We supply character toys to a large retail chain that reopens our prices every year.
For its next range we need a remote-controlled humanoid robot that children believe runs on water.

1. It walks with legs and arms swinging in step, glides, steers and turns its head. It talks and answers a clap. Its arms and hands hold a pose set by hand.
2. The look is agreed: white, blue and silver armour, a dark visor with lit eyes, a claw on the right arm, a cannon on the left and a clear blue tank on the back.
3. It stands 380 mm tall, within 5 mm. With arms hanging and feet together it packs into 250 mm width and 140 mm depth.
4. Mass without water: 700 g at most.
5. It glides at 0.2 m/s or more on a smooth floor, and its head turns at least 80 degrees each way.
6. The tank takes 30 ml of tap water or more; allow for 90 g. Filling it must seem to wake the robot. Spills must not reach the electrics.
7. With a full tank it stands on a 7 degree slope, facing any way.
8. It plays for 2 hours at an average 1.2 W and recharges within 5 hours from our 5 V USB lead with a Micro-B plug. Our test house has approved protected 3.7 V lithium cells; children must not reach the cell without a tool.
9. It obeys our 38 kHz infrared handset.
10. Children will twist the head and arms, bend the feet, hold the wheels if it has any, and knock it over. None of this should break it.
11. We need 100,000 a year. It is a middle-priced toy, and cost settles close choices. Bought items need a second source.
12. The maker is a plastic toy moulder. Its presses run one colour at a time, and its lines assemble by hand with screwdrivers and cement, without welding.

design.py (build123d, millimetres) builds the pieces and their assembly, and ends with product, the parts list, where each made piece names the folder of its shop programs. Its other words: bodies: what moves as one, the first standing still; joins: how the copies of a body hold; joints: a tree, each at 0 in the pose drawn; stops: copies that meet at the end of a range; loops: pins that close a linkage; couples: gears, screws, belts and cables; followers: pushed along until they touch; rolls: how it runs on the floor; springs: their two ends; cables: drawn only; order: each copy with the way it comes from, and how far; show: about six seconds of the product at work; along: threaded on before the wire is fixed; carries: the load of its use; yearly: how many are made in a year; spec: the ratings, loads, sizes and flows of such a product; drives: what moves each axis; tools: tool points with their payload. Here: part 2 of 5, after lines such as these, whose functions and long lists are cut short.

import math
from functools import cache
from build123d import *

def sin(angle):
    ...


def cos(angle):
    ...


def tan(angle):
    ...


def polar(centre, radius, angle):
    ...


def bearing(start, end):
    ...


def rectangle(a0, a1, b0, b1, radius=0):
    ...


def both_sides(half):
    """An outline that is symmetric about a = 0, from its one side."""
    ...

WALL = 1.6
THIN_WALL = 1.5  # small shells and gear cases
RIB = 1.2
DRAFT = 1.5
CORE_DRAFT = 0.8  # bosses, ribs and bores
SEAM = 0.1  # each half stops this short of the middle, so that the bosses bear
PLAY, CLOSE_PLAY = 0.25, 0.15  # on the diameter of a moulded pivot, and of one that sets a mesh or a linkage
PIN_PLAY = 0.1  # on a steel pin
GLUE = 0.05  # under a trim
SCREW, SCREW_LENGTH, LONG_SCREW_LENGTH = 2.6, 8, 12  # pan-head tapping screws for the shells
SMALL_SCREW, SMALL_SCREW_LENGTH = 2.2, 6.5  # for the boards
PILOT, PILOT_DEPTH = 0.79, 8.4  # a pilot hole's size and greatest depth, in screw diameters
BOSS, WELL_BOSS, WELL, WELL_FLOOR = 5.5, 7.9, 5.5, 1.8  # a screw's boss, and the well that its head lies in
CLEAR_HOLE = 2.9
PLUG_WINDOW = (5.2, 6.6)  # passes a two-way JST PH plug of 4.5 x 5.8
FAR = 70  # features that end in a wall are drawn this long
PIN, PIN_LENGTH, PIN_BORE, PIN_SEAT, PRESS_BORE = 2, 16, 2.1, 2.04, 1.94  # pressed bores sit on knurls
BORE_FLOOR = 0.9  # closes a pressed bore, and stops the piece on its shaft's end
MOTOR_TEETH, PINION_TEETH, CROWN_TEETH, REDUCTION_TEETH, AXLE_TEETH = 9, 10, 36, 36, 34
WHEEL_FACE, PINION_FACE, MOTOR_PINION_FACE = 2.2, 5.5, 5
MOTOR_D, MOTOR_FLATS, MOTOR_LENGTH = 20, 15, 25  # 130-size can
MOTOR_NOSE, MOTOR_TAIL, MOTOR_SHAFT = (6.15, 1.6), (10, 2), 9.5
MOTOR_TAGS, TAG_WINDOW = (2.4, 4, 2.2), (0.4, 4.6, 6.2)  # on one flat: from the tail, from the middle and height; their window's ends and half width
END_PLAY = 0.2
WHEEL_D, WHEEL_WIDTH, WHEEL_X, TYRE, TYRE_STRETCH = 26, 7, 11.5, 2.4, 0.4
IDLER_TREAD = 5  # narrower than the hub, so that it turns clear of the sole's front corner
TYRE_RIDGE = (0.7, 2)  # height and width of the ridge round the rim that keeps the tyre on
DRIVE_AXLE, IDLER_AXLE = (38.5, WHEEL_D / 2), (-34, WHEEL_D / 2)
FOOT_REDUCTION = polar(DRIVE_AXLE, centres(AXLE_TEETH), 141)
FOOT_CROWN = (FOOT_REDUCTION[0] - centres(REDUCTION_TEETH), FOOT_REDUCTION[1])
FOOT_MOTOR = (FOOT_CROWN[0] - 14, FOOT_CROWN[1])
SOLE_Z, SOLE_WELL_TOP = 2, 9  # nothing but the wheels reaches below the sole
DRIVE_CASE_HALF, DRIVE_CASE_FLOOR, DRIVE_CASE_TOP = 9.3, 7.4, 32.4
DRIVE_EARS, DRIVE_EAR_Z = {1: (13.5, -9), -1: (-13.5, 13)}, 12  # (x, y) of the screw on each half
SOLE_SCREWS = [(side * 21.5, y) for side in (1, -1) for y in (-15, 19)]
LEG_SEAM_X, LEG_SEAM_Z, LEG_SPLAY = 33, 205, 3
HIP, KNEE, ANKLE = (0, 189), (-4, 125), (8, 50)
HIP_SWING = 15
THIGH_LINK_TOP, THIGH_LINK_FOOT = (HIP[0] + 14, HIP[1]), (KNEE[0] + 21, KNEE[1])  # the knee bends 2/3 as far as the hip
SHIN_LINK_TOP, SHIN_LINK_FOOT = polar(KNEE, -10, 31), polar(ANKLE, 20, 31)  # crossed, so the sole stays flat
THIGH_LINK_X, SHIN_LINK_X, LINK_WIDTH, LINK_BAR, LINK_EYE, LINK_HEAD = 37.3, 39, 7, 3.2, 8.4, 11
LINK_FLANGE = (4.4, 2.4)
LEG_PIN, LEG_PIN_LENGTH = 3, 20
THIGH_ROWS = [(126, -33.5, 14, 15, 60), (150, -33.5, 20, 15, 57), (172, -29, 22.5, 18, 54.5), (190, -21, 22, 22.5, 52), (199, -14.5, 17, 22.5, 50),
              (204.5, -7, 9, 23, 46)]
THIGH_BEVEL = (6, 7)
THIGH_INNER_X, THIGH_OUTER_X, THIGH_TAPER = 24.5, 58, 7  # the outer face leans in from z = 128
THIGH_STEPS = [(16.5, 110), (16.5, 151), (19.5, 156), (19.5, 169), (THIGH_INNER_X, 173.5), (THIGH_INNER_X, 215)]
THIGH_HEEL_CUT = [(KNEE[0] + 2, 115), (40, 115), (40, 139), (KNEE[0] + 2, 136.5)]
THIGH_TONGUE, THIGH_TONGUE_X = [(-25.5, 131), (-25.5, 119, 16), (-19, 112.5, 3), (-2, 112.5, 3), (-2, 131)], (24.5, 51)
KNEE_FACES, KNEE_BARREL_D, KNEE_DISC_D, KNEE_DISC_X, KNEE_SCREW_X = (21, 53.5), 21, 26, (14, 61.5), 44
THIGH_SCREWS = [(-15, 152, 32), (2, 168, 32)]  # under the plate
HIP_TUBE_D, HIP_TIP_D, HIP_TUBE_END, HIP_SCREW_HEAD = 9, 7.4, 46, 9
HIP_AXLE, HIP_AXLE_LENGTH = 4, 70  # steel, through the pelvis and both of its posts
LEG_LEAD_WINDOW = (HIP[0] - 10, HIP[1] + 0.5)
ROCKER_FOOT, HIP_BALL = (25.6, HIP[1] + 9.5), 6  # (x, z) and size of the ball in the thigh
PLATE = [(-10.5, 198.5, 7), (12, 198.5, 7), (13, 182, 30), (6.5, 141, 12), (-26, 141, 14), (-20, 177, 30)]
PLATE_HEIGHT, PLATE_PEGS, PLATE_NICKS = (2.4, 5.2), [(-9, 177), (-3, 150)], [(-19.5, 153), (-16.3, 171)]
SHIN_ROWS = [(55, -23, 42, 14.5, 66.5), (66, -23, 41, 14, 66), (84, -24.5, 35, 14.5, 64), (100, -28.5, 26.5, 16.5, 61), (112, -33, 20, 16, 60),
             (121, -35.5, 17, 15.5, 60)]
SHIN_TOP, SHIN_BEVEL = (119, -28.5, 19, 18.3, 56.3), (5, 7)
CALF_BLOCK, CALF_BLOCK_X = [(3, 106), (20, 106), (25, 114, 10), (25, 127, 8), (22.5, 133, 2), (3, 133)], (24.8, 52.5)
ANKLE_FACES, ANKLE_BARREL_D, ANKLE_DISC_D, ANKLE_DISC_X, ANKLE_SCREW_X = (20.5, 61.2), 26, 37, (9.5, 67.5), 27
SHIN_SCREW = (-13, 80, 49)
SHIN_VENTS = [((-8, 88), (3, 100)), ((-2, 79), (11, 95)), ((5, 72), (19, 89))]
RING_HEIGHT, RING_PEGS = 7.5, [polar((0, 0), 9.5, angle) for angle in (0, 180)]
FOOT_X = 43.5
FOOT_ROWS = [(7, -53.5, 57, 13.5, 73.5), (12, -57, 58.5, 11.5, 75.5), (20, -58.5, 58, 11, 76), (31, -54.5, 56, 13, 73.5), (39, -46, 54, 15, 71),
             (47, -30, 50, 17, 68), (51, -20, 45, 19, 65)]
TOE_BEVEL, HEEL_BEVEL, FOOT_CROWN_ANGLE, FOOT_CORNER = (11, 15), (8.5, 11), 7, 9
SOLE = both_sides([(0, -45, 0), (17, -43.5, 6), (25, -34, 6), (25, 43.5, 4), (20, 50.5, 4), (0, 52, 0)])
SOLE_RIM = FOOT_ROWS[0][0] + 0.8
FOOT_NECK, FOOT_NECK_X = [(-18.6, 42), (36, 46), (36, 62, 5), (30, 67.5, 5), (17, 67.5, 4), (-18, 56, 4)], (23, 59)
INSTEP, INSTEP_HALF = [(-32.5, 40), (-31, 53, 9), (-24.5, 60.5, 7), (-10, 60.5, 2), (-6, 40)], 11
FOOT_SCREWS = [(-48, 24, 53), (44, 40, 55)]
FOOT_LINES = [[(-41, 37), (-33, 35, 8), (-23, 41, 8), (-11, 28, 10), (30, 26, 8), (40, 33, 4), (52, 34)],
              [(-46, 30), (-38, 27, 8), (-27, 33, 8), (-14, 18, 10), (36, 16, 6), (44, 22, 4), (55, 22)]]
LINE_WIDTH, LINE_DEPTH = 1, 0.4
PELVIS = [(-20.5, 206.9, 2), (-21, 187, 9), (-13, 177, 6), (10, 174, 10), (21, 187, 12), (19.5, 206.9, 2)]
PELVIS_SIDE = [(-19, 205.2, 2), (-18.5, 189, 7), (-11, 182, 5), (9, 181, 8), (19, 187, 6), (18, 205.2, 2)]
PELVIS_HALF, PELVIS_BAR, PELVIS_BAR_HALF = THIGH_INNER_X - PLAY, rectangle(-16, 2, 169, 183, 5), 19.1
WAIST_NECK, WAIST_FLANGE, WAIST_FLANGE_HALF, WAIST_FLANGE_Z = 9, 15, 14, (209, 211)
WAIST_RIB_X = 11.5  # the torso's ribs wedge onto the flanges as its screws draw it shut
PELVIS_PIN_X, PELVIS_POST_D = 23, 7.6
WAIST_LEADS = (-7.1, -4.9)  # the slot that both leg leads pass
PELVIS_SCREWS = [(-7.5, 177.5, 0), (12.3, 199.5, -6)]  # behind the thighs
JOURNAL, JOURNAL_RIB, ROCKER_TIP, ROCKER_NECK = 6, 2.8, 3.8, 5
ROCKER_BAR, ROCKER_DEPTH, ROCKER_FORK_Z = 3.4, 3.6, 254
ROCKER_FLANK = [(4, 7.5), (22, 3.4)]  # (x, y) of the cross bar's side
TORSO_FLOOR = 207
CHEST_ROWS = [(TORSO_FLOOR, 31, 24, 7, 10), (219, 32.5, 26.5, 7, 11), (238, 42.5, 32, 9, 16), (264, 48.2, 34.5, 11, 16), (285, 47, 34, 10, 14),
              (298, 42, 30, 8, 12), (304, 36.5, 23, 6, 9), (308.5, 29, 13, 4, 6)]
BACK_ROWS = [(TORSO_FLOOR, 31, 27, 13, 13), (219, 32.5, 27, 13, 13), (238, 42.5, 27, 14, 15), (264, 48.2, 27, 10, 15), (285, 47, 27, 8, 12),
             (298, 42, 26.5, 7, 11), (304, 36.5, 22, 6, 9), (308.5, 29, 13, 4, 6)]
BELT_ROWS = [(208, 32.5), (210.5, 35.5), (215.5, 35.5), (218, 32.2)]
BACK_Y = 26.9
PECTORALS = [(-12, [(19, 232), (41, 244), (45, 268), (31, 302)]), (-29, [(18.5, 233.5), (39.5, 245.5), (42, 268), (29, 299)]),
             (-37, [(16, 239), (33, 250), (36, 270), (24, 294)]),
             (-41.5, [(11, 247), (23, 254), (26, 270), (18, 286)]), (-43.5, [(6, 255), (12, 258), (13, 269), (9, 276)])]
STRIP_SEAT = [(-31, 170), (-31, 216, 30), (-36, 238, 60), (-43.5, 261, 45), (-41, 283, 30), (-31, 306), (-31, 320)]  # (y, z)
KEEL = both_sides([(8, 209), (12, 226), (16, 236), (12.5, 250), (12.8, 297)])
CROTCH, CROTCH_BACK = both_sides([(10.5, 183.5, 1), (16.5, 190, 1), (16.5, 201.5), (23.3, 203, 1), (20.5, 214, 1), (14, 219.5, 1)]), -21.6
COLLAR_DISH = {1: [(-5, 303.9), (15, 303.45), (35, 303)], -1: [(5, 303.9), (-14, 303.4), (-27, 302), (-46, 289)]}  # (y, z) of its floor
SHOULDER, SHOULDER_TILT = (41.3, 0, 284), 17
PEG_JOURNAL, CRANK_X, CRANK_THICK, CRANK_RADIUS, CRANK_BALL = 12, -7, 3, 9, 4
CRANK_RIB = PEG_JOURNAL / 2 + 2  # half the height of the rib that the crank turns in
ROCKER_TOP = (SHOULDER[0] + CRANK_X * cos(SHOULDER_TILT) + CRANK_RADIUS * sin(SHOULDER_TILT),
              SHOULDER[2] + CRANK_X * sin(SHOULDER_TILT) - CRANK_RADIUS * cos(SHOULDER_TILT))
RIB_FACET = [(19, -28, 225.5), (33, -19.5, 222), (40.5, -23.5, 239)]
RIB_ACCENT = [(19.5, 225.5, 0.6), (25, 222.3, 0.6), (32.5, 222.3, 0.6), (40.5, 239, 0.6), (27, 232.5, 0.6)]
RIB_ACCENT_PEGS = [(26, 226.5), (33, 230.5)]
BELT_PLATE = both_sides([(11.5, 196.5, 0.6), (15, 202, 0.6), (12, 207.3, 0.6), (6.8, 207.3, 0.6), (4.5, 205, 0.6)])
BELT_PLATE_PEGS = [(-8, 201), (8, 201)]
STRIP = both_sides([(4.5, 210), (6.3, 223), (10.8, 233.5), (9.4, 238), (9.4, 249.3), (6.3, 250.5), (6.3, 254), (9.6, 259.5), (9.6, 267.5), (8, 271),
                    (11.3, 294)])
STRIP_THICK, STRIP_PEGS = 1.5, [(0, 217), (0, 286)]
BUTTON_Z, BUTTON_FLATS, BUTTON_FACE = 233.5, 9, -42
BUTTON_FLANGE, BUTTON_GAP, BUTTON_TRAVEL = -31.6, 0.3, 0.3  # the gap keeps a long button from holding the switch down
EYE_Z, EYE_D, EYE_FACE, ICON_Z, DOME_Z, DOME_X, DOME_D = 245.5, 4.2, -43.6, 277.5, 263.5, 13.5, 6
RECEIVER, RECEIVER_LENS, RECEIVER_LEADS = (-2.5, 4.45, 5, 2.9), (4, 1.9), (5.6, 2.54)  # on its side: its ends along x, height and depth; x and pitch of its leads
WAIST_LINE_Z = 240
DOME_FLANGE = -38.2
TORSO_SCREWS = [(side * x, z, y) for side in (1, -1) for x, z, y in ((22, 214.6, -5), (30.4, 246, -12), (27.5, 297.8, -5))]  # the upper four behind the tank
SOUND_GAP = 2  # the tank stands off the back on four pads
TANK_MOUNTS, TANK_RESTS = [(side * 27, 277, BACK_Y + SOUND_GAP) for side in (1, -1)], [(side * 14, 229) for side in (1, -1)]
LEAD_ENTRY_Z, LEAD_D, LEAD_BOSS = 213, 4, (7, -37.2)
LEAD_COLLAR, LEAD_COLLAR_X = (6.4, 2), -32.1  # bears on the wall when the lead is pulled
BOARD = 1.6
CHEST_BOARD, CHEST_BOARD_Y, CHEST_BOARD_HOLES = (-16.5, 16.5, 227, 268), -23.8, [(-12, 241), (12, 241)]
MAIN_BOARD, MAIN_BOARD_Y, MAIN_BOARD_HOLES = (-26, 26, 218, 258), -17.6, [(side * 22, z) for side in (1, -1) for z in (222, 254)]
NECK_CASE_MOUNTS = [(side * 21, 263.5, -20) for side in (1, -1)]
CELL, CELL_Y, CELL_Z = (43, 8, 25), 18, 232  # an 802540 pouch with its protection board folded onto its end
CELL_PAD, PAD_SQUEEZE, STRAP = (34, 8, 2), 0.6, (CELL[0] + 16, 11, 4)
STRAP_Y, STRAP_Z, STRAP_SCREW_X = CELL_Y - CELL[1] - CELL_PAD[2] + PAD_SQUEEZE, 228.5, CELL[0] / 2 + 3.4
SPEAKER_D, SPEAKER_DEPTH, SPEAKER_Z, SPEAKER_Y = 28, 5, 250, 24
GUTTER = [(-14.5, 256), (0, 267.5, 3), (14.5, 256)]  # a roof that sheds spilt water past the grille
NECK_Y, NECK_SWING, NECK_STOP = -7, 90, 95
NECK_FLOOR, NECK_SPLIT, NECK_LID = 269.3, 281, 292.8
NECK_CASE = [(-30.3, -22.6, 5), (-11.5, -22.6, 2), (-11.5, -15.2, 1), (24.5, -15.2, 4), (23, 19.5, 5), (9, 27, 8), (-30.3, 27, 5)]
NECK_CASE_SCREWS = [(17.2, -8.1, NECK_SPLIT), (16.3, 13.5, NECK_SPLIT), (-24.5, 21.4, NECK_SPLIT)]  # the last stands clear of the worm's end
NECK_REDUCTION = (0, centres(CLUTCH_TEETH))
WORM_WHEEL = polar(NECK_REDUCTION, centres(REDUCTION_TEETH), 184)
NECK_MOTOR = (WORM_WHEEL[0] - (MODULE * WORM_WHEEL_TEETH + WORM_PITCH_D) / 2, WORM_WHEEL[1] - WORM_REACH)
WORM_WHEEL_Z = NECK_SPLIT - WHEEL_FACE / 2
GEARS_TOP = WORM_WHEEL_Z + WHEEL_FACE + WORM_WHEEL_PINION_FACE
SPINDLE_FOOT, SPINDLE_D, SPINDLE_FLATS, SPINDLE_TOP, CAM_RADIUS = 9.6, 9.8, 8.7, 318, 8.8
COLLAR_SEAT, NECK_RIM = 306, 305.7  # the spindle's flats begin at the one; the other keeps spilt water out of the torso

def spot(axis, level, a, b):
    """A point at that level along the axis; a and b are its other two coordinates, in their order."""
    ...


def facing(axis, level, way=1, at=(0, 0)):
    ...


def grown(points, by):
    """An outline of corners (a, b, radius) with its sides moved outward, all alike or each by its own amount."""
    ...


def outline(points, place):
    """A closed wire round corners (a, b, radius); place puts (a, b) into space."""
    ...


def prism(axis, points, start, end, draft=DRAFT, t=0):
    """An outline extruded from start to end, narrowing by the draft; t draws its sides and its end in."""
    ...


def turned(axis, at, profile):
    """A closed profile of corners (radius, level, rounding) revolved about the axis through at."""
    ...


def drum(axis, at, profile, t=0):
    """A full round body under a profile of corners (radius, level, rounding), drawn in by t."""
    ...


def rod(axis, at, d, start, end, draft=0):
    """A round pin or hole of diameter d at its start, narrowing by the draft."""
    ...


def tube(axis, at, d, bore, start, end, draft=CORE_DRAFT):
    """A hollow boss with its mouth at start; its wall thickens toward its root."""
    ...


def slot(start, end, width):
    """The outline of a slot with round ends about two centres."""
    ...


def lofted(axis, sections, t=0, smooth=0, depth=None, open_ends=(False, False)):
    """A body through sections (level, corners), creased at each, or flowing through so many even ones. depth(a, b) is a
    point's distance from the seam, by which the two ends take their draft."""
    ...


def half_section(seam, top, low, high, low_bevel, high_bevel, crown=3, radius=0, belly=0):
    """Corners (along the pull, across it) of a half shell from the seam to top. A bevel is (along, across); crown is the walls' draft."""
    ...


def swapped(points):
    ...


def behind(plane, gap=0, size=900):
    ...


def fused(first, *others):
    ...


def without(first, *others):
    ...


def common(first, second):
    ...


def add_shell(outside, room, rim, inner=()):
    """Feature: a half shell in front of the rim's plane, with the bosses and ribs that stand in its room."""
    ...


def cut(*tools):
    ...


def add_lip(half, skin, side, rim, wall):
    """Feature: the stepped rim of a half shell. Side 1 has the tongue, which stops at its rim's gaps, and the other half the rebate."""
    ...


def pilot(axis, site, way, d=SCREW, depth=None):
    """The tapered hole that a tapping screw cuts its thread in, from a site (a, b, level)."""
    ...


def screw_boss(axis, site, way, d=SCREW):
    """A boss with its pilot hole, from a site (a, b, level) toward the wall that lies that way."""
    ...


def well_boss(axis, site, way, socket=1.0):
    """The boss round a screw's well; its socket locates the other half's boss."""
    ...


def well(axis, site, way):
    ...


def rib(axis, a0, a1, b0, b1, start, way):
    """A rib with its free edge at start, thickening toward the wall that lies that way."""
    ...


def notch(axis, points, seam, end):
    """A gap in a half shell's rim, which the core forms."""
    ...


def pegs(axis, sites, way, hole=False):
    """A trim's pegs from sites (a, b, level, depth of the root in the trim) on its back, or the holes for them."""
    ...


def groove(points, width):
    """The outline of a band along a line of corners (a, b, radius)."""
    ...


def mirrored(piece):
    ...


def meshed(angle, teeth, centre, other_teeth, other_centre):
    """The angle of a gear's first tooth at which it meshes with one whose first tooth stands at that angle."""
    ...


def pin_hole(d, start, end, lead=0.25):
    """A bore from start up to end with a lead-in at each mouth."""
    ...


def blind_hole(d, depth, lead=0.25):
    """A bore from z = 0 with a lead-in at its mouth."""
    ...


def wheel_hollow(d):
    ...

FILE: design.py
def tyre_ridge(radius, grow=0):
    """Corners (radius, z) of the ridge on a rim of that radius."""
    (height, width), middle = TYRE_RIDGE, WHEEL_WIDTH / 2
    return [(radius, middle - width / 2 - grow), (radius + height, middle - width / 4 - grow), (radius + height, middle + width / 4 + grow),
            (radius, middle + width / 2 + grow)]


def wheel(d, ridge=()):
    """A rim and a hub on a web at the inner face."""
    with BuildPart() as part:
        add(drum("Z", (0, 0), [(d / 2, 0), *ridge, (d / 2, WHEEL_WIDTH)]))
        cut(wheel_hollow(d), blind_hole(PRESS_BORE, WHEEL_WIDTH - BORE_FLOOR))
    return part.part


def make_drive_wheel():
    return wheel(WHEEL_D - 2 * TYRE, tyre_ridge(WHEEL_D / 2 - TYRE))


def make_idler_wheel():
    with BuildPart() as part:
        add(wheel(WHEEL_D))
        cut(turned("Z", (0, 0), rectangle(WHEEL_D / 4, WHEEL_D, IDLER_TREAD, WHEEL_WIDTH + 1)))
    return part.part


def make_tyre():
    bore = WHEEL_D / 2 - TYRE - TYRE_STRETCH
    with BuildPart() as part:
        add(turned("Z", (0, 0), [(bore, 0), (WHEEL_D / 2, 0), (WHEEL_D / 2, WHEEL_WIDTH, 0.8), (bore, WHEEL_WIDTH), *tyre_ridge(bore, 0.05)[::-1]]))
    return part.part


def on_pin(at, x, angle):
    """The place of a gear on a pin across the foot, its own z toward -x, its first tooth at that angle from +y toward +z."""
    return Location(Plane((x, *at), x_dir=(0, cos(angle), sin(angle)), z_dir=(-1, 0, 0)))


CROWN_ANGLE = 180
FOOT_REDUCTION_ANGLE = meshed(CROWN_ANGLE, PINION_TEETH, FOOT_CROWN, REDUCTION_TEETH, FOOT_REDUCTION)
AXLE_GEAR_ANGLE = meshed(FOOT_REDUCTION_ANGLE, PINION_TEETH, FOOT_REDUCTION, AXLE_TEETH, DRIVE_AXLE)
FOOT_MOTOR_PLACE = Location(facing("Y", FOOT_MOTOR[0], 1, (0, FOOT_MOTOR[1])))


# ---------------------------------------------------------------- legs: side 1 is the outer half of the left leg, -1 its inner half
def seam_x(z):
    return LEG_SEAM_X + (LEG_SEAM_Z - z) * tan(LEG_SPLAY)


def leg_rim(side):
    return Plane((LEG_SEAM_X, 0, LEG_SEAM_Z), x_dir=(0, 1, 0), z_dir=(side * cos(LEG_SPLAY), 0, side * sin(LEG_SPLAY))).offset(SEAM)


def leg_loft(rows, side, t, bevels, smooth=0, open_ends=(False, False), **shape):
    sections = [(z, half_section(seam_x(z), ends[side > 0], front, back, *bevels, **shape)) for z, front, back, *ends in rows]
    middle = seam_x((rows[0][0] + rows[-1][0]) / 2)
    return lofted("Z", sections, t, smooth, lambda x, y: side * (x - middle), open_ends)


def leg_prism(points, ends, side, t):
    return prism("X", points, seam_x(points[0][1]) - 5 * side, ends[side > 0], DRAFT, t)


def leg_barrel(at, d, ends, side, t):
    start, end = seam_x(at[1]) - 5 * side, ends[side > 0]
    return drum("X", at, [(d / 2 + abs(end - start) * tan(1), start), (d / 2, end)], t)


def disc_recess(at, d, faces, side, t):
    """Where the disc of the next link overlaps this one."""
    return drum("X", at, [(d / 2 + 0.7, faces[side > 0]), (d / 2 + 1.7, faces[side > 0] + side * 30)], -t)


def pin_post(at, link_x, side):
    """One of the two posts that hold a link's pin, with the link between them."""
    face = link_x + side * (LINK_WIDTH / 2 + END_PLAY)
    return without(tube("X", at, 6.2, 2.4, face, face + side * FAR),
                   rod("X", at, LEG_PIN + 0.14, face - side * 0.1, link_x + side * (LEG_PIN_LENGTH / 2 + 0.2), 0.6))


def pivot_hole(at, boss_d, level, face, side):
    """The eye in the wall at face for a boss that starts at level."""
    return rod("X", at, boss_d + 2 * abs(face - level) * tan(CORE_DRAFT) + CLOSE_PLAY, face - side * 8, face + side)


def leg_lead_window(start, end):
    (y, z), (wide, high) = LEG_LEAD_WINDOW, PLUG_WINDOW
    return prism("X", rectangle(y - wide / 2, y + wide / 2, z - high / 2, z + high / 2, 0.6), end, start, -CORE_DRAFT)


def thigh_face_x(z):
    return THIGH_OUTER_X - (z - 128) * tan(THIGH_TAPER)


def thigh_skin(side, t):
    front_view = [*THIGH_STEPS, *((thigh_face_x(z), z) for z in (215, 110))]
    limb = common(leg_loft(THIGH_ROWS, side, t, (THIGH_BEVEL, THIGH_BEVEL), 16), prism("Y", front_view, -60, 60, 0, t))
    heel = prism("X", THIGH_HEEL_CUT, seam_x(KNEE[1]) - 8 * side, seam_x(KNEE[1]) + 35 * side, -DRAFT, -t)
    limb = without(limb, heel, disc_recess(KNEE, KNEE_DISC_D, KNEE_FACES, side, t))
    neck = [(KNEE[0] - 15, 128), (KNEE[0] + 8, 128), (KNEE[0] + 11, 142), (KNEE[0] - 15, 142)]
    return fused(limb, leg_barrel(KNEE, KNEE_BARREL_D, [x + way * 0.02 for x, way in zip(KNEE_FACES, (-1, 1))], side, t),
                 leg_prism(THIGH_TONGUE, THIGH_TONGUE_X, side, t), leg_prism(neck, [x + way for x, way in zip(THIGH_TONGUE_X, (1, -1))], side, t))


@cache
def thigh(side):
    link_side, face = THIGH_LINK_X + side * (LINK_WIDTH / 2 + 0.7), KNEE_FACES[side > 0]
    inner = [pin_post(SHIN_LINK_TOP, SHIN_LINK_X, side), *((well_boss if side > 0 else screw_boss)("X", site, side) for site in THIGH_SCREWS)]
    holes = [notch("X", rectangle(KNEE[0] + 5, 40, 122, 148), seam_x(140), link_side),
             notch("X", rectangle(-17, -4, 105, 116.3), seam_x(115), SHIN_LINK_X + side * 8),
             notch("X", rectangle(8.5, 40, 181, 215, 1), seam_x(190), link_side if side > 0 else 15),
             pivot_hole(KNEE, BOSS if side > 0 else WELL_BOSS, KNEE_SCREW_X, face, side)]
    if side > 0:
        floor = HIP_TUBE_END - END_PLAY
        inner.append(rod("X", HIP, HIP_SCREW_HEAD + 3.6, floor - WALL, FAR, -CORE_DRAFT))
        holes += [drum("X", HIP, [((HIP_TIP_D + PLAY) / 2, floor - 3), ((HIP_TIP_D + PLAY) / 2, floor), (HIP_SCREW_HEAD / 2 + 0.3, floor),
                                  (HIP_SCREW_HEAD / 2 + 0.7, FAR)]),
                  *(well("X", site, 1) for site in THIGH_SCREWS), *pegs("X", [(y, z, thigh_face_x(z)) for y, z in PLATE_PEGS], -1, True)]
    else:
        reach = (HIP_BALL + CLOSE_PLAY) / 2
        inner += [rod("X", HIP, HIP_TUBE_D + 3.2, THIGH_INNER_X + 3, 15, -CORE_DRAFT),
                  rib("X", HIP[0] - reach - WALL, HIP[0] + reach + WALL, HIP[1], 210, THIGH_INNER_X + 2.7, -1)]
        holes += [rod("X", HIP, HIP_TUBE_D + CLOSE_PLAY, 20, 30), leg_lead_window(30, 20),
                  prism("X", rectangle(HIP[0] - reach, HIP[0] + reach, ROCKER_FOOT[1] - reach - 0.3, ROCKER_FOOT[1] + reach + 0.7, 1.5), 20, 29, 0)]
    with BuildPart() as part:
        add_shell(thigh_skin(side, 0), thigh_skin(side, WALL), leg_rim(side), inner)
        cut(*holes)
        add_lip(part.part, thigh_skin, side, leg_rim(side), WALL)
    return part.part


def plate_skin(t):
    """A bevelled boss on the thigh's outer face, higher toward the knee."""
    top, bottom = PLATE[0][1], PLATE[3][1]
    height = lambda z: PLATE_HEIGHT[0] + (PLATE_HEIGHT[1] - PLATE_HEIGHT[0]) * (top - z) / (top - bottom)
    base = outline(grown(PLATE, 0.8 - 1.2 * t), lambda y, z: Vector(thigh_face_x(z) - 1.5, y, z))
    return Solid.make_loft([base, outline(grown(PLATE, -2.4 - 0.6 * t), lambda y, z: Vector(thigh_face_x(z) + height(z) - t, y, z))], True)


PLATE_RIM = Plane((thigh_face_x(128), 0, 128), x_dir=(0, 1, 0), z_dir=(cos(THIGH_TAPER), 0, sin(THIGH_TAPER))).offset(GLUE)


def thigh_plate():
    marks = [*(prism("X", slot((-13, z), (-1, z + 7), 1.3), FAR, 50, 0) for z in (149, 155, 161)),
             *(prism("X", rectangle(-30, y, z, z + 7), FAR, 50, 0) for y, z in PLATE_NICKS)]
    with BuildPart() as part:
        add_shell(plate_skin(0), plate_skin(1.4), PLATE_RIM, pegs("X", [(y, z, thigh_face_x(z), 8) for y, z in PLATE_PEGS], -1))
        cut(rod("X", HIP, 4.6, 40, FAR), without(Compound(marks), plate_skin(LINE_DEPTH)))
    return part.part


def pivot_disc(at, d, ends, side, t, bevel, dish):
    """The round cheek of a pivot, bevelled, with a dish in its face."""
    start, end = seam_x(at[1]) - 5 * side, ends[side > 0]
    face = [(dish / 2 + 0.8, end), (dish / 2, end - side * 0.9)] if dish else []
    return drum("X", at, [(d / 2 + abs(end - start) * tan(0.8), start), (d / 2, end - side * bevel), (d / 2 - bevel, end), *face], t)


def shin_skin(side, t):
    z, front, back, inner, outer = SHIN_TOP
    slope = z - 45
    crown = leg_loft([(45, front - 0.7 * slope, back + 0.7 * slope, inner - 0.5 * slope, outer + 0.5 * slope), SHIN_TOP], side, t, ((4, 5.5), (2, 2)),
                     open_ends=(True, False))
    limb = common(leg_loft(SHIN_ROWS, side, t, (SHIN_BEVEL, SHIN_BEVEL), 14, (True, True)), crown)
    ankle = pivot_disc(ANKLE, ANKLE_DISC_D, ANKLE_DISC_X, side, t, *((1.2, 0) if side > 0 else (4.2, 21)))
    return fused(limb, pivot_disc(KNEE, KNEE_DISC_D, KNEE_DISC_X, side, t, 2.8, 12), ankle, leg_prism(CALF_BLOCK, CALF_BLOCK_X, side, t))


@cache
def shin(side):
    knee, ankle = (*KNEE, KNEE_SCREW_X), (*ANKLE, ANKLE_SCREW_X)
    wells, bosses = ([ankle], [knee, SHIN_SCREW]) if side > 0 else ([knee, SHIN_SCREW], [ankle])
    inner = [pin_post(THIGH_LINK_FOOT, THIGH_LINK_X, side), *(well_boss("X", site, side) for site in wells),
             *(screw_boss("X", site, side) for site in bosses)]
    gaps = [notch("X", rectangle(-26.4, 10.5, 111.5, 145), seam_x(125), KNEE_FACES[side > 0] + side * PLAY),
            notch("X", rectangle(6, 22.2, 128, 140), seam_x(130), THIGH_LINK_X + side * (LINK_WIDTH / 2 + 0.7)),
            notch("X", rectangle(-14, 30, 25, 57), seam_x(50), ANKLE_FACES[side > 0] + side * PLAY),
            notch("X", rectangle(-32, -16, 45, 64.5, 1), seam_x(60), seam_x(55) + side * (INSTEP_HALF + 4.5))]
    holes = [well("X", site, side) for site in wells]
    if side > 0:
        vents = Compound([prism("X", slot(*vent, 3.2), FAR, 58, CORE_DRAFT) for vent in SHIN_VENTS])
        holes += [without(vents, leg_loft(SHIN_ROWS, 1, 0.7, (SHIN_BEVEL, SHIN_BEVEL), 14)),
                  *pegs("X", [(ANKLE[0] + y, ANKLE[1] + z, ANKLE_DISC_X[1]) for y, z in RING_PEGS], -1, True)]
    with BuildPart() as part:
        add_shell(shin_skin(side, 0), fused(shin_skin(side, WALL), *gaps), leg_rim(side), inner)
        cut(*holes)
        add_lip(part.part, shin_skin, side, leg_rim(side), WALL)
    return part.part


def ankle_ring_skin(t):
    radius = ANKLE_DISC_D / 2
    return drum("Z", (0, 0), [(radius + 0.1, -2), (radius, 1.6), (14.2, RING_HEIGHT - 1), (13.2, RING_HEIGHT), (10.6, RING_HEIGHT),
                              (9.4, RING_HEIGHT - 2), (6.5, RING_HEIGHT - 2), (5.5, RING_HEIGHT - 0.8)], t)


def make_ankle_ring():
    lugs = [Rot(0, 0, angle) * prism("Z", rectangle(13.5, 17.4, -4.5, 4.5, 0.8), 2.8, RING_HEIGHT - 1.6, 8) for angle in (0, 180)]
    with BuildPart() as part:
        add_shell(fused(ankle_ring_skin(0), *lugs), ankle_ring_skin(1.4), Plane.XY, pegs("Z", [(*at, 0, 9) for at in RING_PEGS], -1))
    return part.part


def foot_loft(side, t):
    return leg_loft(FOOT_ROWS, side, t, (TOE_BEVEL, HEEL_BEVEL), 0, (True, False), crown=FOOT_CROWN_ANGLE, radius=FOOT_CORNER)


def foot_skin(side, t):
    middle = seam_x(55)
    instep = lofted("X", [(middle - 5 * side, grown(INSTEP, 0.4)), (middle + side * INSTEP_HALF, INSTEP),
                          (middle + side * (INSTEP_HALF + 3.5), grown(INSTEP, -4))], t)
    return fused(without(foot_loft(side, t), disc_recess(ANKLE, ANKLE_DISC_D, ANKLE_FACES, side, t)), instep,
                 leg_prism(FOOT_NECK, FOOT_NECK_X, side, t),
                 leg_barrel(ANKLE, ANKLE_BARREL_D, [x + way * 0.02 for x, way in zip(ANKLE_FACES, (-1, 1))], side, t))


def sole_pilots(side):
    return [rod("Z", (FOOT_X + x, y), PILOT * SCREW, -30, SOLE_WELL_TOP + 7) for x, y in SOLE_SCREWS if x * side > 0]


@cache
def foot(side):
    lugs = [rib("X", y - SCREW, y + SCREW, SOLE_WELL_TOP + 0.08, SOLE_WELL_TOP + 8, FOOT_X + x - side * 2.6, side)
            for x, y in SOLE_SCREWS if x * side > 0]
    inner = [*lugs, pin_post(SHIN_LINK_FOOT, SHIN_LINK_X, side), *((screw_boss if side > 0 else well_boss)("X", site, side) for site in FOOT_SCREWS)]
    gap = notch("X", rectangle(6, 31, 58.5, 75), seam_x(62), SHIN_LINK_X + side * (LINK_WIDTH / 2 + (4 if side > 0 else 0.5)))
    lines = Compound([prism("X", groove(line, LINE_WIDTH), FOOT_X + side * 40, FOOT_X + side * 21, 0) for line in FOOT_LINES])
    with BuildPart() as part:
        add_shell(foot_skin(side, 0), fused(foot_skin(side, WALL), gap), leg_rim(side), inner)
        cut(*sole_pilots(side), pivot_hole(ANKLE, WELL_BOSS if side > 0 else BOSS, ANKLE_SCREW_X, ANKLE_FACES[side > 0], side),
            *(well("X", site, -1) for site in FOOT_SCREWS if side < 0))
        cut(without(lines, foot_loft(side, LINE_DEPTH)))
        add_lip(part.part, foot_skin, side, leg_rim(side), WALL)
    return part.part


def sole_skin(t):
    """A shallow tray whose rim lies inside the foot's."""
    z, front, back, _, outer = FOOT_ROWS[0]
    half = half_section(0, outer - FOOT_X, front, back, TOE_BEVEL, HEEL_BEVEL, FOOT_CROWN_ANGLE, FOOT_CORNER)[1:-1]
    rim = grown(both_sides([(0, front, 0), *half, (0, back, 0)]), -WALL - 0.8)
    return lofted("Z", [(SOLE_Z, SOLE), (z, rim), (z + 4, grown(rim, 0.2))], t)


def make_sole():
    reach = WHEEL_X + WHEEL_WIDTH + 0.8
    windows = [rectangle(-reach, reach, DRIVE_AXLE[0] - 13, DRIVE_AXLE[0] + 11.5, 1.5),
               *(rectangle(*sorted((side * (WHEEL_X - 0.8), side * reach)), IDLER_AXLE[0] - 11.8, IDLER_AXLE[0] + 10.8, 1.5) for side in (1, -1))]
    with BuildPart() as part:
        add_shell(sole_skin(0), sole_skin(WALL), facing("Z", SOLE_RIM, -1), [well_boss("Z", (*at, SOLE_WELL_TOP), -1, 0) for at in SOLE_SCREWS])
        add([tube("Z", at, BOSS, PILOT * SCREW, DRIVE_EAR_Z - 0.05, SOLE_Z + 1) for at in DRIVE_EARS.values()])
        add([prism("Z", rectangle(-7, 7, y, y + RIB), SOLE_Z + 1, DRIVE_CASE_FLOOR + 0.03, CORE_DRAFT) for y in (-31, 20)])
        cut(*(prism("Z", window, SOLE_WELL_TOP, 0, DRAFT) for window in windows), *(well("Z", (*at, SOLE_WELL_TOP), -1) for at in SOLE_SCREWS),
            rod("X", DRIVE_AXLE, WHEEL_D + 1.6, 0.3 - reach, reach - 0.3))
    return part.part

def link(length, head):
    """A flanged bar with an eye at each end, across z; the first eye is at the origin and the second on +x."""
    bar, (width, thick) = groove([(2.5, 0), (length - 2.5, 0)], LINK_BAR), LINK_FLANGE
    flange = [(2.7, -2.3), (length / 2, -LINK_BAR / 2 - width - 0.3, 150), (length - 2.7, -2.3), (length - 2.7, 1), (2.7, 1)]
    with BuildPart() as part:
        add([prism("Z", bar, 0, LINK_WIDTH, 1), prism("Z", flange, 0, thick, 1), rod("Z", (0, 0), head, 0, LINK_WIDTH, 1),
             rod("Z", (length, 0), LINK_EYE, 0, LINK_WIDTH, 1)])
        cut(*(Pos(x, 0) * pin_hole(LEG_PIN + PIN_PLAY, 0, LINK_WIDTH) for x in (0, length)))
    return part.part


def make_thigh_link():
    return link(math.dist(THIGH_LINK_TOP, THIGH_LINK_FOOT), LINK_HEAD)


def make_shin_link():
    return link(math.dist(SHIN_LINK_TOP, SHIN_LINK_FOOT), LINK_EYE)


def make_left_thigh_outer():
    return thigh(1)


def make_right_thigh_outer():
    return mirrored(thigh(1))


def make_left_thigh_inner():
    return thigh(-1)


def make_right_thigh_inner():
    return mirrored(thigh(-1))


def make_left_shin_outer():
    return shin(1)


def make_right_shin_outer():
    return mirrored(shin(1))


def make_left_shin_inner():
    return shin(-1)


def make_right_shin_inner():
    return mirrored(shin(-1))


def make_left_foot_outer():
    return foot(1)


def make_right_foot_outer():
    return mirrored(foot(1))


def make_left_foot_inner():
    return foot(-1)


def make_right_foot_inner():
    return mirrored(foot(-1))


def make_left_thigh_plate():
    return thigh_plate()


def make_right_thigh_plate():
    return mirrored(thigh_plate())


# ---------------------------------------------------------------- pelvis and rocker
def pelvis_skin(side, t):
    middle = [tuple(a + 0.25 * (b - a) for a, b in zip(p, q)) for p, q in zip(PELVIS, PELVIS_SIDE)]
    bowl = lofted("X", [(-3 * side, PELVIS), (side * 14, middle), (side * PELVIS_HALF, PELVIS_SIDE)], t, 7)
    return fused(bowl, prism("X", PELVIS_BAR, -3.2 * side, side * PELVIS_BAR_HALF, DRAFT, t),
                 prism("X", rectangle(-WAIST_NECK, WAIST_NECK, 200, WAIST_FLANGE_Z[1] - 0.05), -3.4 * side, side * WAIST_NECK, 1, t))


def rocker_angle(stride):
    return math.degrees(math.asin((ROCKER_FOOT[1] - HIP[1]) * tan(stride) / ROCKER_FOOT[0]))


def stride_stops(side):
    """The two ribs on which the sides of the rocker's cross bar land flat at the ends of the stride."""
    (x0, y0), (x1, y1) = (polar((0, 0), math.hypot(*at), bearing((0, 0), at) + rocker_angle(HIP_SWING)) for at in ROCKER_FLANK)
    face = lambda x: y0 + (y1 - y0) * (x - x0) / (x1 - x0) + 0.01
    backs, z = {1: PELVIS_SCREWS[1][0] - 1.5, -1: 7.7}, ROCKER_FOOT[1]  # the rear one runs into the screw's boss
    section = lambda way, x, grow: rectangle(*sorted((way * face(x), way * (backs[way] + grow))), z - 1.4 - grow, z + 1.4 + grow)
    return [lofted("X", [(side * x, section(way, x, grow)) for x, grow in ((15, 0), (25, 0.15))]) for way in (1, -1)]


def waist_flange(way, start, end, reach=WAIST_FLANGE):
    """One of the two wedges on the pelvis's neck, from one x to another."""
    (low, high), root = WAIST_FLANGE_Z, WAIST_NECK - 1
    rise = (reach - root) * tan(DRAFT)
    return prism("X", [(way * root, low), (way * reach, low + rise), (way * reach, high - rise), (way * root, high)], start, end, 0.5)


def pelvis(side):
    x = lambda level: side * level
    step = ROCKER_FOOT[1] - HIP_BALL / 2 - 0.2
    window = ROCKER_FOOT[0] * sin(rocker_angle(HIP_SWING)) + HIP_BALL / 2 + 0.1
    inner = [rib("X", -6.5, 6.5, step - 0.35 - JOURNAL_RIB, step - 0.35, x(SEAM), side), *stride_stops(side),
             rod("X", THIGH_LINK_TOP, 6, x(PELVIS_PIN_X - WALL), x(FAR), -CORE_DRAFT), rod("X", HIP, HIP_AXLE + 4, x(18.5), x(FAR), -CORE_DRAFT),
             *((well_boss if side > 0 else screw_boss)("X", site, side) for site in PELVIS_SCREWS)]
    with BuildPart() as part:
        add_shell(pelvis_skin(side, 0), pelvis_skin(side, WALL), facing("X", x(SEAM), side), inner)
        add([waist_flange(way, x(SEAM), x(WAIST_FLANGE_HALF)) for way in (1, -1)])
        add(drum("X", HIP, [(HIP_TUBE_D / 2 + 0.04, x(PELVIS_HALF - 1)), (HIP_TIP_D / 2, x(HIP_TUBE_END - 0.3)),
                            (HIP_TIP_D / 2 - 0.3, x(HIP_TUBE_END))]))
        add(rod("X", THIGH_LINK_TOP, PELVIS_POST_D, x(PELVIS_HALF - 1), x(THIGH_LINK_X - LINK_WIDTH / 2 - END_PLAY), 1))
        cut(drum("X", HIP, [(HIP_AXLE / 2 + 0.5, x(18.3)), (HIP_AXLE / 2 + 0.16, x(18.9)), (HIP_AXLE / 2 + 0.01, x(HIP_AXLE_LENGTH / 2 + END_PLAY))]),
            pilot("X", (*HIP, x(HIP_TUBE_END)), -side, depth=8.6),
            drum("X", THIGH_LINK_TOP, [(LEG_PIN / 2 - 0.02, x(PELVIS_PIN_X)), (LEG_PIN / 2 - 0.02, x(PELVIS_PIN_X + 2.8)),
                                       (LEG_PIN / 2 + 0.07, x(PELVIS_PIN_X + 12))]),
            leg_lead_window(x(18), x(30)),
            prism("X", rectangle(-window, window, step, ROCKER_FOOT[1] + HIP_BALL / 2 + 0.4), x(PELVIS_HALF - 5), x(30), CORE_DRAFT),
            rod("Z", (0, 0), JOURNAL + CLOSE_PLAY, step - JOURNAL_RIB - 1, 215), notch("X", rectangle(*WAIST_LEADS, 208, 215), 0, x(4)),
            *(well("X", site, 1) for site in PELVIS_SCREWS if side > 0))
        add_lip(part.part, pelvis_skin, side, facing("X", x(SEAM), side), WALL)
    return part.part


def make_pelvis_left():
    return pelvis(1)


def make_pelvis_right():
    return pelvis(-1)


def make_rocker():
    """Its lower balls lie in the thighs above the hip axis, its upper ones in the cranks below the shoulders: each arm swings against its leg."""
    (foot_x, foot_z), (top_x, top_z), half = ROCKER_FOOT, ROCKER_TOP, ROCKER_BAR / 2
    arms = groove([(-top_x + 4.6, top_z), (-top_x + 4, top_z - 8, 3), (-12, ROCKER_FORK_Z, 20), (12, ROCKER_FORK_Z, 20), (top_x - 4, top_z - 8, 3),
                   (top_x - 4.6, top_z)], ROCKER_BAR)
    waist = WAIST_FLANGE_Z[1]
    stem = [(foot_z - 3.3, waist - 2.4), (waist + 0.05, NECK_FLOOR - 5)]
    with BuildPart() as part:
        for way in (1, -1):
            add([prism("Y", arms, 0, way * (ROCKER_DEPTH - 1)),
                 *(prism("Y", rectangle(-half, half, *ends), 0, way * ROCKER_DEPTH) for ends in stem),
                 Solid.make_loft([outline(rectangle(-x, x, foot_z - z, foot_z + z), lambda a, b: spot("Y", way * y, a, b))
                                  for x, y, z in ((foot_x - 3.2, 0, half), (*ROCKER_FLANK[1], half - 0.06), (*ROCKER_FLANK[0], half - 0.15))], True)])
        add([rod("Z", (0, 0), JOURNAL, foot_z - 6.4, foot_z - 3.1), rod("Z", (0, 0), JOURNAL, waist - 2.8, waist + 0.6),
             rod("Z", (0, 0), ROCKER_TIP, NECK_FLOOR - 7, NECK_FLOOR - 0.4),
             *(rod("X", (0, foot_z), ROCKER_NECK, side * (foot_x - 9), side * foot_x) for side in (1, -1))])
        for side in (1, -1):
            add(Solid.make_cylinder(1.35, 5, Plane((side * top_x, 0, top_z), z_dir=(-side * cos(SHOULDER_TILT), 0, -sin(SHOULDER_TILT)))))
            for x, z, d in ((*ROCKER_FOOT, HIP_BALL), (*ROCKER_TOP, CRANK_BALL)):
                with Locations(Location((side * x, 0, z), (90, 0, 90))):
                    Sphere(d / 2)
    return part.part


# ---------------------------------------------------------------- torso: side -1 is the front half, 1 the back
def shoulder_frame(side):
    """The left shoulder's frame has x along its axis and z up the arm; the right one is its mirror image, with x toward the body."""
    return Pos(side * SHOULDER[0], *SHOULDER[1:]) * Rot(0, -side * SHOULDER_TILT, 0)


def torso_loft(rows, side, t, smooth):
    sections = [(z, swapped(half_section(0, side * depth, -half, half, bevel, bevel, 2.5, 7 if smooth else 2))) for z, half, depth, *bevel in rows]
    return lofted("Z", sections, t, smooth, lambda x, y: side * y)


def behind_seat(t):
    return prism("X", [*STRIP_SEAT, (20, STRIP_SEAT[-1][1]), (20, STRIP_SEAT[0][1])], -FAR, FAR, 0, t)


def rib_facet(side):
    a, b, c = (Vector(side * x, y, z) for x, y, z in RIB_FACET)
    return Plane(a, x_dir=b - a, z_dir=(b - a).cross(c - a) * side)


def facet_y(x, z, out=0):
    facet = rib_facet(1).offset(out)
    return facet.origin.Y - ((abs(x) - facet.origin.X) * facet.z_dir.X + (z - facet.origin.Z) * facet.z_dir.Z) / facet.z_dir.Y


def seat_y(z):
    return Face(outline([*STRIP_SEAT, (20, STRIP_SEAT[-1][1]), (20, STRIP_SEAT[0][1])],
                        lambda y, level: Vector(0, y, level))).intersect(Axis((0, 0, z), (0, 1, 0))).vertices().sort_by(Axis.Y)[0].Y


@cache
def torso_skin(side, t):
    body = torso_loft(CHEST_ROWS if side < 0 else BACK_ROWS, side, t, 20)
    belt = torso_loft([(z, half, half - (8 if side < 0 else 13), 9, 13) for z, half in BELT_ROWS], side, t, 0)
    if side < 0:
        body = without(body, *(behind(rib_facet(way).reverse(), -t, 300) for way in (1, -1)))
        chest = lofted("Y", [(y, both_sides([(x, z, 9) for x, z in points])) for y, points in PECTORALS], t, 10)
        crotch = lofted("Y", [(3, grown(CROTCH, 1.3)), (-26, CROTCH), (-33, grown(CROTCH, -3.4))], t)
        body = common(fused(body, chest, prism("Y", KEEL, -14, -50, DRAFT, t), crotch), behind_seat(t))
    dish = [(y, both_sides([(21, z, 7), (33, z + 8.5, 0), (33, z + 40, 0)])) for y, z in COLLAR_DISH[side]]
    dish = lofted("Y", [(y, grown(points, 1.1 * t)) for y, points in dish], 0, 12)
    flats = [behind(Plane(shoulder_frame(way) * Rot(0, 0, way * side * CORE_DRAFT) * Location(facing("X", 0, -way))), -t, 200) for way in (1, -1)]
    return without(fused(body, belt), dish, *flats)


def hexagon(z, flats, radius=0.5):
    return [(*polar((0, z), flats / 2 / cos(30), 60 * k), radius) for k in range(6)]


WAIST_COLLAR = Location(facing("X", LEAD_COLLAR_X, 1, (0, LEAD_ENTRY_Z)))


def torso_gaps(side):
    """What leaves the torso through its seam."""
    return [*(shoulder_frame(way) * rod("X", (0, 0), PEG_JOURNAL + PLAY, -way * 7, way * 3) for way in (1, -1)),
            notch("Y", rectangle(-WAIST_NECK - 0.2, WAIST_NECK + 0.2, 204, 211), 0, side * (WAIST_NECK + 0.2)), lead_hole()]


def waist_ribs(side):
    """Two ribs on the floor, each with a tapered notch for the pelvis's flange."""
    return [without(rib("Y", way * WAIST_RIB_X - 0.7, way * WAIST_RIB_X + 0.7, TORSO_FLOOR + 1.2, WAIST_FLANGE_Z[1] + 4, side * (WAIST_NECK + 0.5), side),
                    waist_flange(side, way * SEAM, way * WAIST_FLANGE_HALF, WAIST_FLANGE + 0.4)) for way in (1, -1)]


def waist_lines(side):
    lines = [prism("Y", rectangle(*sorted((way * 36, way * 50)), WAIST_LINE_Z - 0.4, WAIST_LINE_Z + 0.4), 0, side * 20, -0.5) for way in (1, -1)]
    return without(Compound(lines), torso_loft(CHEST_ROWS if side < 0 else BACK_ROWS, side, 0.25, 20))


def neck_slot():
    return prism("Z", slot((0, NECK_Y), (0, 10), SPINDLE_D + 1.2), 297, NECK_RIM + 1.5, 0)


def lead_hole():
    return rod("X", (0, LEAD_ENTRY_Z), LEAD_D - 0.1, LEAD_BOSS[1] - 0.3, LEAD_COLLAR_X)


def add_torso_rim(side):
    """Feature: the boss round the black lead, the rim round the neck's slot under the collar, and the line round the ribs."""
    rim, reach = facing("Y", side * SEAM, side), SPINDLE_D / 2 + 1.8
    neck = both_sides([(reach, NECK_Y - reach, 6), (reach, -SEAM)]) if side < 0 else rectangle(-reach, reach, SEAM, SEAM + WALL)
    add([prism("Z", neck, 303, NECK_RIM, 0), without(rod("X", (0, LEAD_ENTRY_Z), LEAD_BOSS[0], LEAD_BOSS[1], -34, -12), behind(rim))])
    cut(waist_lines(side))


def collar_seat(side):
    """A rib across the black lead with a recess for its collar, in the collar's frame: the lead leaves toward -z, and x is the pull."""
    d, length = LEAD_COLLAR
    return without(rib("X", -d / 2 - 1.3, d / 2 + 1.3, length - 1, length + 1.2, side * SEAM, side), rod("Z", (0, 0), d + 0.2, -1, length + 0.1),
                   rod("Z", (0, 0), LEAD_D, 0, FAR))


def crank_ribs(side):
    """The inner bearings of the shoulder pegs, boxed to the wall by two webs: they keep the cranks from pulling out."""
    face, reach = CRANK_X + CRANK_THICK / 2 + END_PLAY + 0.1, CRANK_RIB
    ribs = [(face, face + RIB, -reach, reach, SEAM), *((face + 0.5, 1, z - RIB / 2, z + RIB / 2, 0.4) for z in (0.8 - reach, reach - 0.8))]
    return [shoulder_frame(way) * rib("Y", *sorted((way * x0, way * x1)), z0, z1, side * start, side) for x0, x1, z0, z1, start in ribs
            for way in (1, -1)]


def make_torso_front():
    domes = [(x, DOME_Z) for x in (-DOME_X, 0, DOME_X)]
    receiver = rectangle(RECEIVER[0] - 0.6, RECEIVER_LEADS[0] + 1, EYE_Z - 3.3, EYE_Z + 3.3, 0.5)
    inner = [*(screw_boss("Y", site, -1) for site in (*TORSO_SCREWS, *NECK_CASE_MOUNTS)), *crank_ribs(-1), *waist_ribs(-1),
             WAIST_COLLAR * collar_seat(-1),
             *(screw_boss("Y", (*at, MAIN_BOARD_Y), -1, SMALL_SCREW) for at in MAIN_BOARD_HOLES),
             *(screw_boss("Y", (*at, CHEST_BOARD_Y - BOARD), -1, SMALL_SCREW) for at in CHEST_BOARD_HOLES),
             prism("Y", hexagon(BUTTON_Z, BUTTON_FLATS + 3), BUTTON_FLANGE, -FAR, -CORE_DRAFT),
             *(rod("Y", at, DOME_D + 2.8, DOME_FLANGE, -FAR, -CORE_DRAFT) for at in domes)]
    with BuildPart() as part:
        add_shell(torso_skin(-1, 0), torso_skin(-1, WALL), facing("Y", -SEAM, -1), inner)
        add_torso_rim(-1)
        cut(*torso_gaps(-1), notch("Y", rectangle(-30, 30, 175, TORSO_FLOOR + 0.1), 0, CROTCH_BACK), neck_slot(),
            prism("Y", hexagon(BUTTON_Z, BUTTON_FLATS + 0.4), -28, -50, -CORE_DRAFT), prism("Y", receiver, -33, -50, -CORE_DRAFT),
            *(rod("Y", at, DOME_D + 0.1, -35, -50, -CORE_DRAFT) for at in domes),
            *pegs("Y", [*((x, z, seat_y(z)) for x, z in (*STRIP_PEGS, *BELT_PLATE_PEGS)),
                        *((way * x, z, facet_y(x, z)) for x, z in RIB_ACCENT_PEGS for way in (1, -1))], 1, True))
        add_lip(part.part, lambda _, t: torso_skin(1, t), -1, facing("Y", -SEAM, -1), WALL)
    return part.part


def make_torso_back():
    height = CELL[2]
    pocket = [rib("Y", x - RIB / 2, x + RIB / 2, CELL_Z - height / 2 + 1, CELL_Z, CELL_Y, 1) for x in (-11, 0, 11)]
    low, high = CELL_Z - height / 2 - 0.3, CELL_Z + height / 2 + 0.3
    pocket += [rib("Y", -13, 13, low - RIB, low, CELL_Y - 5, 1), *(rib("Y", x - 2, x + 2, high, high + RIB, CELL_Y - 5, 1) for x in (-17.5, 17.5))]
    pocket += [screw_boss("Y", (way * STRAP_SCREW_X, STRAP_Z, STRAP_Y), 1) for way in (1, -1)]
    seat = turned("Y", (0, SPEAKER_Z),
                  [(SPEAKER_D / 2 + 0.15, SPEAKER_Y - 2), (SPEAKER_D / 2 + 1.3, SPEAKER_Y - 2), (SPEAKER_D / 2 + 1.5, 30), (SPEAKER_D / 2 - 1.5, 30),
                   (SPEAKER_D / 2 - 1.4, SPEAKER_Y), (SPEAKER_D / 2 + 0.1, SPEAKER_Y)])
    inner = [*(well_boss("Y", site, 1) for site in TORSO_SCREWS), *(rod("Y", site, BOSS, site[2] - 7.6, FAR, -CORE_DRAFT) for site in TANK_MOUNTS),
             *pocket, seat, *crank_ribs(1), *waist_ribs(1), WAIST_COLLAR * collar_seat(1),
             rib("Y", -1.7, 1.7, NECK_FLOOR - 2.8, NECK_FLOOR - 1, ROCKER_TIP / 2 + 0.1, 1)]
    grille = [slot((x, SPEAKER_Z - reach), (x, SPEAKER_Z + reach), 2.6) for x, reach in ((-8, 6.5), (-4, 9.5), (0, 10.2), (4, 9.5), (8, 6.5))]
    with BuildPart() as part:
        add_shell(torso_skin(1, 0), torso_skin(1, WALL), facing("Y", SEAM, 1), inner)
        add([rod("Y", at, d, BACK_Y + SOUND_GAP, BACK_Y - 1, -DRAFT) for places, d in ((TANK_MOUNTS, BOSS), (TANK_RESTS, 2.6)) for at in places])
        add(prism("Y", groove(GUTTER, 1.1), BACK_Y + SOUND_GAP - 0.05, BACK_Y - 0.5, -DRAFT))
        add_torso_rim(1)
        cut(*torso_gaps(1), *(well("Y", site, 1) for site in TORSO_SCREWS), *(pilot("Y", site, -1, depth=9) for site in TANK_MOUNTS),
            *(prism("Y", bar, SPEAKER_Y + 0.5, 30, -DRAFT) for bar in grille))
        add_lip(part.part, torso_skin, 1, facing("Y", SEAM, 1), WALL)
    return part.part


def make_cell_strap():
    """A shallow channel across the cell, with its flat face on z = 0."""
    length, width, depth = STRAP
    edge = rectangle(-length / 2, length / 2, -width / 2, width / 2, 3)
    with BuildPart() as part:
        add(prism("Z", edge, 0, depth))
        cut(prism("Z", grown(edge, -1.3), depth + 0.5, WELL_FLOOR), *(rod("Z", (way * STRAP_SCREW_X, 0), CLEAR_HOLE, -1, depth) for way in (1, -1)))
    return part.part


def make_cell_pad():
    length, width, thick = CELL_PAD
    with BuildPart() as part:
        with BuildSketch():
            RectangleRounded(length, width, 2)
        extrude(amount=thick)
    return part.part


def make_lead_collar():
    d, length = LEAD_COLLAR
    with BuildPart() as part:
        add(tube("Z", (0, 0), d, LEAD_D, 0, length, 0))
    return part.part


def strip_skin(t):
    """The chest strip's face: a band on the chest with the blocks that stand on it."""
    band = common(behind_seat(t - GLUE - STRIP_THICK), prism("Y", STRIP, -25, -55, 1, t))
    bezel = drum("Y", (0, DOME_Z), [(8.4, -30), (8, -45.4), (6.8, -46), (4.2, -44.6)], t)
    return fused(band, bezel, prism("Y", hexagon(BUTTON_Z, 17.6), -26, BUTTON_FACE + 0.6, 3, t),
                 prism("Y", rectangle(-8.7, 8.7, 239, 250.1, 0.6), -27, EYE_FACE, 1.2, t))


def make_chest_strip():
    icon = common(behind_seat(-GLUE - STRIP_THICK - 0.6), prism("Y", rectangle(-4.2, 4.2, ICON_Z - 4.2, ICON_Z + 4.2, 0.8), -35, -55))
    steps = Compound([prism("Y", rectangle(-half, half, *ends, 0.6), -30, -55, -DRAFT) for half, ends in ((6.5, (288.5, 300)), (3.3, (205, 214.2)))])
    tab = without(steps, behind_seat(-GLUE - STRIP_THICK + 0.5))
    with BuildPart() as part:
        add([strip_skin(0), icon])
        cut(behind_seat(-GLUE), tab, prism("Y", hexagon(BUTTON_Z, 13.4), -26, BUTTON_FACE + 2.1, 3),
            prism("Y", rectangle(-7.2, 7.2, 242.1, 248.9, 0.6), -27, EYE_FACE + STRIP_THICK, 1.2))
        add(pegs("Y", [(x, z, seat_y(z), 1) for x, z in STRIP_PEGS], 1))
        cut(prism("Y", hexagon(BUTTON_Z, BUTTON_FLATS + 0.5), -38, -50, -CORE_DRAFT), rod("Y", (0, EYE_Z), EYE_D, -40, -50),
            rod("Y", (0, DOME_Z), DOME_D + 0.2, -38, -50))
    return part.part


def rib_accent():
    wires = [outline(grown(RIB_ACCENT, by), lambda x, z: Vector(x, facet_y(x, z, out), z)) for by, out in ((0, GLUE), (-0.1, 1), (-0.9, 1.7))]
    with BuildPart() as part:
        add(Solid.make_loft(wires, True))
        add(pegs("Y", [(x, z, facet_y(x, z), 1) for x, z in RIB_ACCENT_PEGS], 1))
    return part.part


def make_left_rib_accent():
    return rib_accent()


def make_right_rib_accent():
    return mirrored(rib_accent())


def make_belt_plate():
    back = STRIP_SEAT[0][0] - GLUE
    with BuildPart() as part:
        add(prism("Y", BELT_PLATE, back, back - 1.8, 15))
        add(pegs("Y", [(*at, back, 1) for at in BELT_PLATE_PEGS], 1))
    return part.part


def make_power_button():
    """Its flange lies just below z = 0 and bears on the inside of the chest; the stem inside it presses the switch."""
    height = BUTTON_FLANGE - BUTTON_FACE
    with BuildPart() as part:
        add([prism("Z", hexagon(0, BUTTON_FLATS + 2.6), -1.2, -0.02), prism("Z", hexagon(0, BUTTON_FLATS), -1, height, CORE_DRAFT)])
        cut(prism("Z", hexagon(0, BUTTON_FLATS - 2.4), -2, height - 1.4, CORE_DRAFT))
        add(rod("Z", (0, 0), 2.6, height - 1, BUTTON_GAP - 1.2, CORE_DRAFT))
    return part.part


def make_dome():
    height = 7.4
    with BuildPart() as part:
        add(turned("Z", (0, 0), [(1.9, -1.1), (DOME_D / 2 + 1.2, -1.1), (DOME_D / 2 + 1.15, 0), (DOME_D / 2, 0), (DOME_D / 2 - 0.1, height, 2.5),
                                 (0, height), (0, height - 1.2), (1.75, height - 1.2, 1.4)]))
    return part.part


# ---------------------------------------------------------------- neck drive: side -1 is the tray, 1 the lid
def neck_case_skin(side, t):
    return prism("Z", NECK_CASE, NECK_SPLIT - 3 * side, NECK_LID if side > 0 else NECK_FLOOR, 0.8, t)


def neck_case_inside(side):
    x, y = NECK_MOTOR
    tail, level = y - MOTOR_LENGTH, NECK_SPLIT + side * SEAM
    faces = {WORM_WHEEL: WORM_WHEEL_Z,
             NECK_REDUCTION: GEARS_TOP - WHEEL_FACE - PINION_FACE} if side < 0 else dict.fromkeys((WORM_WHEEL, NECK_REDUCTION), GEARS_TOP)
    cradles = [without(rib("Z", -35, x + d / 2 + 1.5, *ends, level, side), rod("Y", (x, NECK_SPLIT), d + 0.06, -FAR, FAR))
               for ends, d in (((y + 0.2, y + 0.2 + RIB), MOTOR_NOSE[0]), ((tail - 6, tail - 0.2), MOTOR_TAIL[0]))]
    corner = [rib("Z", -35, NECK_CASE_SCREWS[2][0], NECK_CASE_SCREWS[2][1], 30, level, side)] if side > 0 else []
    return [*cradles, *corner, *((well_boss if side > 0 else screw_boss)("Z", site, side) for site in NECK_CASE_SCREWS),
            *(rod("Z", at, 4.2, face + side * END_PLAY, face + side * FAR, -CORE_DRAFT) for at, face in faces.items())]


def neck_pin_holes():
    return [rod("Z", at, PIN_SEAT, NECK_LID - 0.9, NECK_LID - 1.3 - PIN_LENGTH) for at in (WORM_WHEEL, NECK_REDUCTION)]


def neck_mount_holes():
    return [rod("Y", site, CLEAR_HOLE, site[2] - NECK_Y + WELL_FLOOR + 0.4, -FAR) for site in NECK_CASE_MOUNTS]


def neck_tag_window(side):
    (first, last, half), tail = TAG_WINDOW, NECK_MOTOR[1] - MOTOR_LENGTH
    return notch("Z", rectangle(NECK_CASE[0][0] - 2, NECK_CASE[0][0] + 3, tail + first, tail + last), NECK_SPLIT, NECK_SPLIT + side * half)


def make_neck_tray():
    ears = [prism("Z", rectangle(x - 3.2, x + 3.2, y - NECK_Y - 0.06, y - NECK_Y + WELL_FLOOR + 0.06), NECK_FLOOR + 0.5, z - 3.2, CORE_DRAFT)
            for x, z, y in NECK_CASE_MOUNTS]
    reach = (ROCKER_TIP + CLOSE_PLAY) / 2
    fork = without(prism("Z", rectangle(-4, 4, -NECK_Y - 3.3, -NECK_Y + 4), NECK_FLOOR + 0.5, NECK_FLOOR - 3.4),
                   prism("Z", both_sides([(reach, -NECK_Y - reach, 1.9), (reach, 2 - NECK_Y), (reach + 1.2, 5 - NECK_Y)]), NECK_FLOOR + 1, NECK_FLOOR - 5, 0))
    with BuildPart() as part:
        add_shell(neck_case_skin(-1, 0), neck_case_skin(-1, THIN_WALL), facing("Z", NECK_SPLIT - SEAM, -1), neck_case_inside(-1))
        add([*ears, fork])
        cut(*neck_pin_holes(), *neck_mount_holes(), rod("Z", (0, 0), SPINDLE_FOOT - 0.2, NECK_FLOOR, NECK_SPLIT), neck_tag_window(-1))
    return part.part
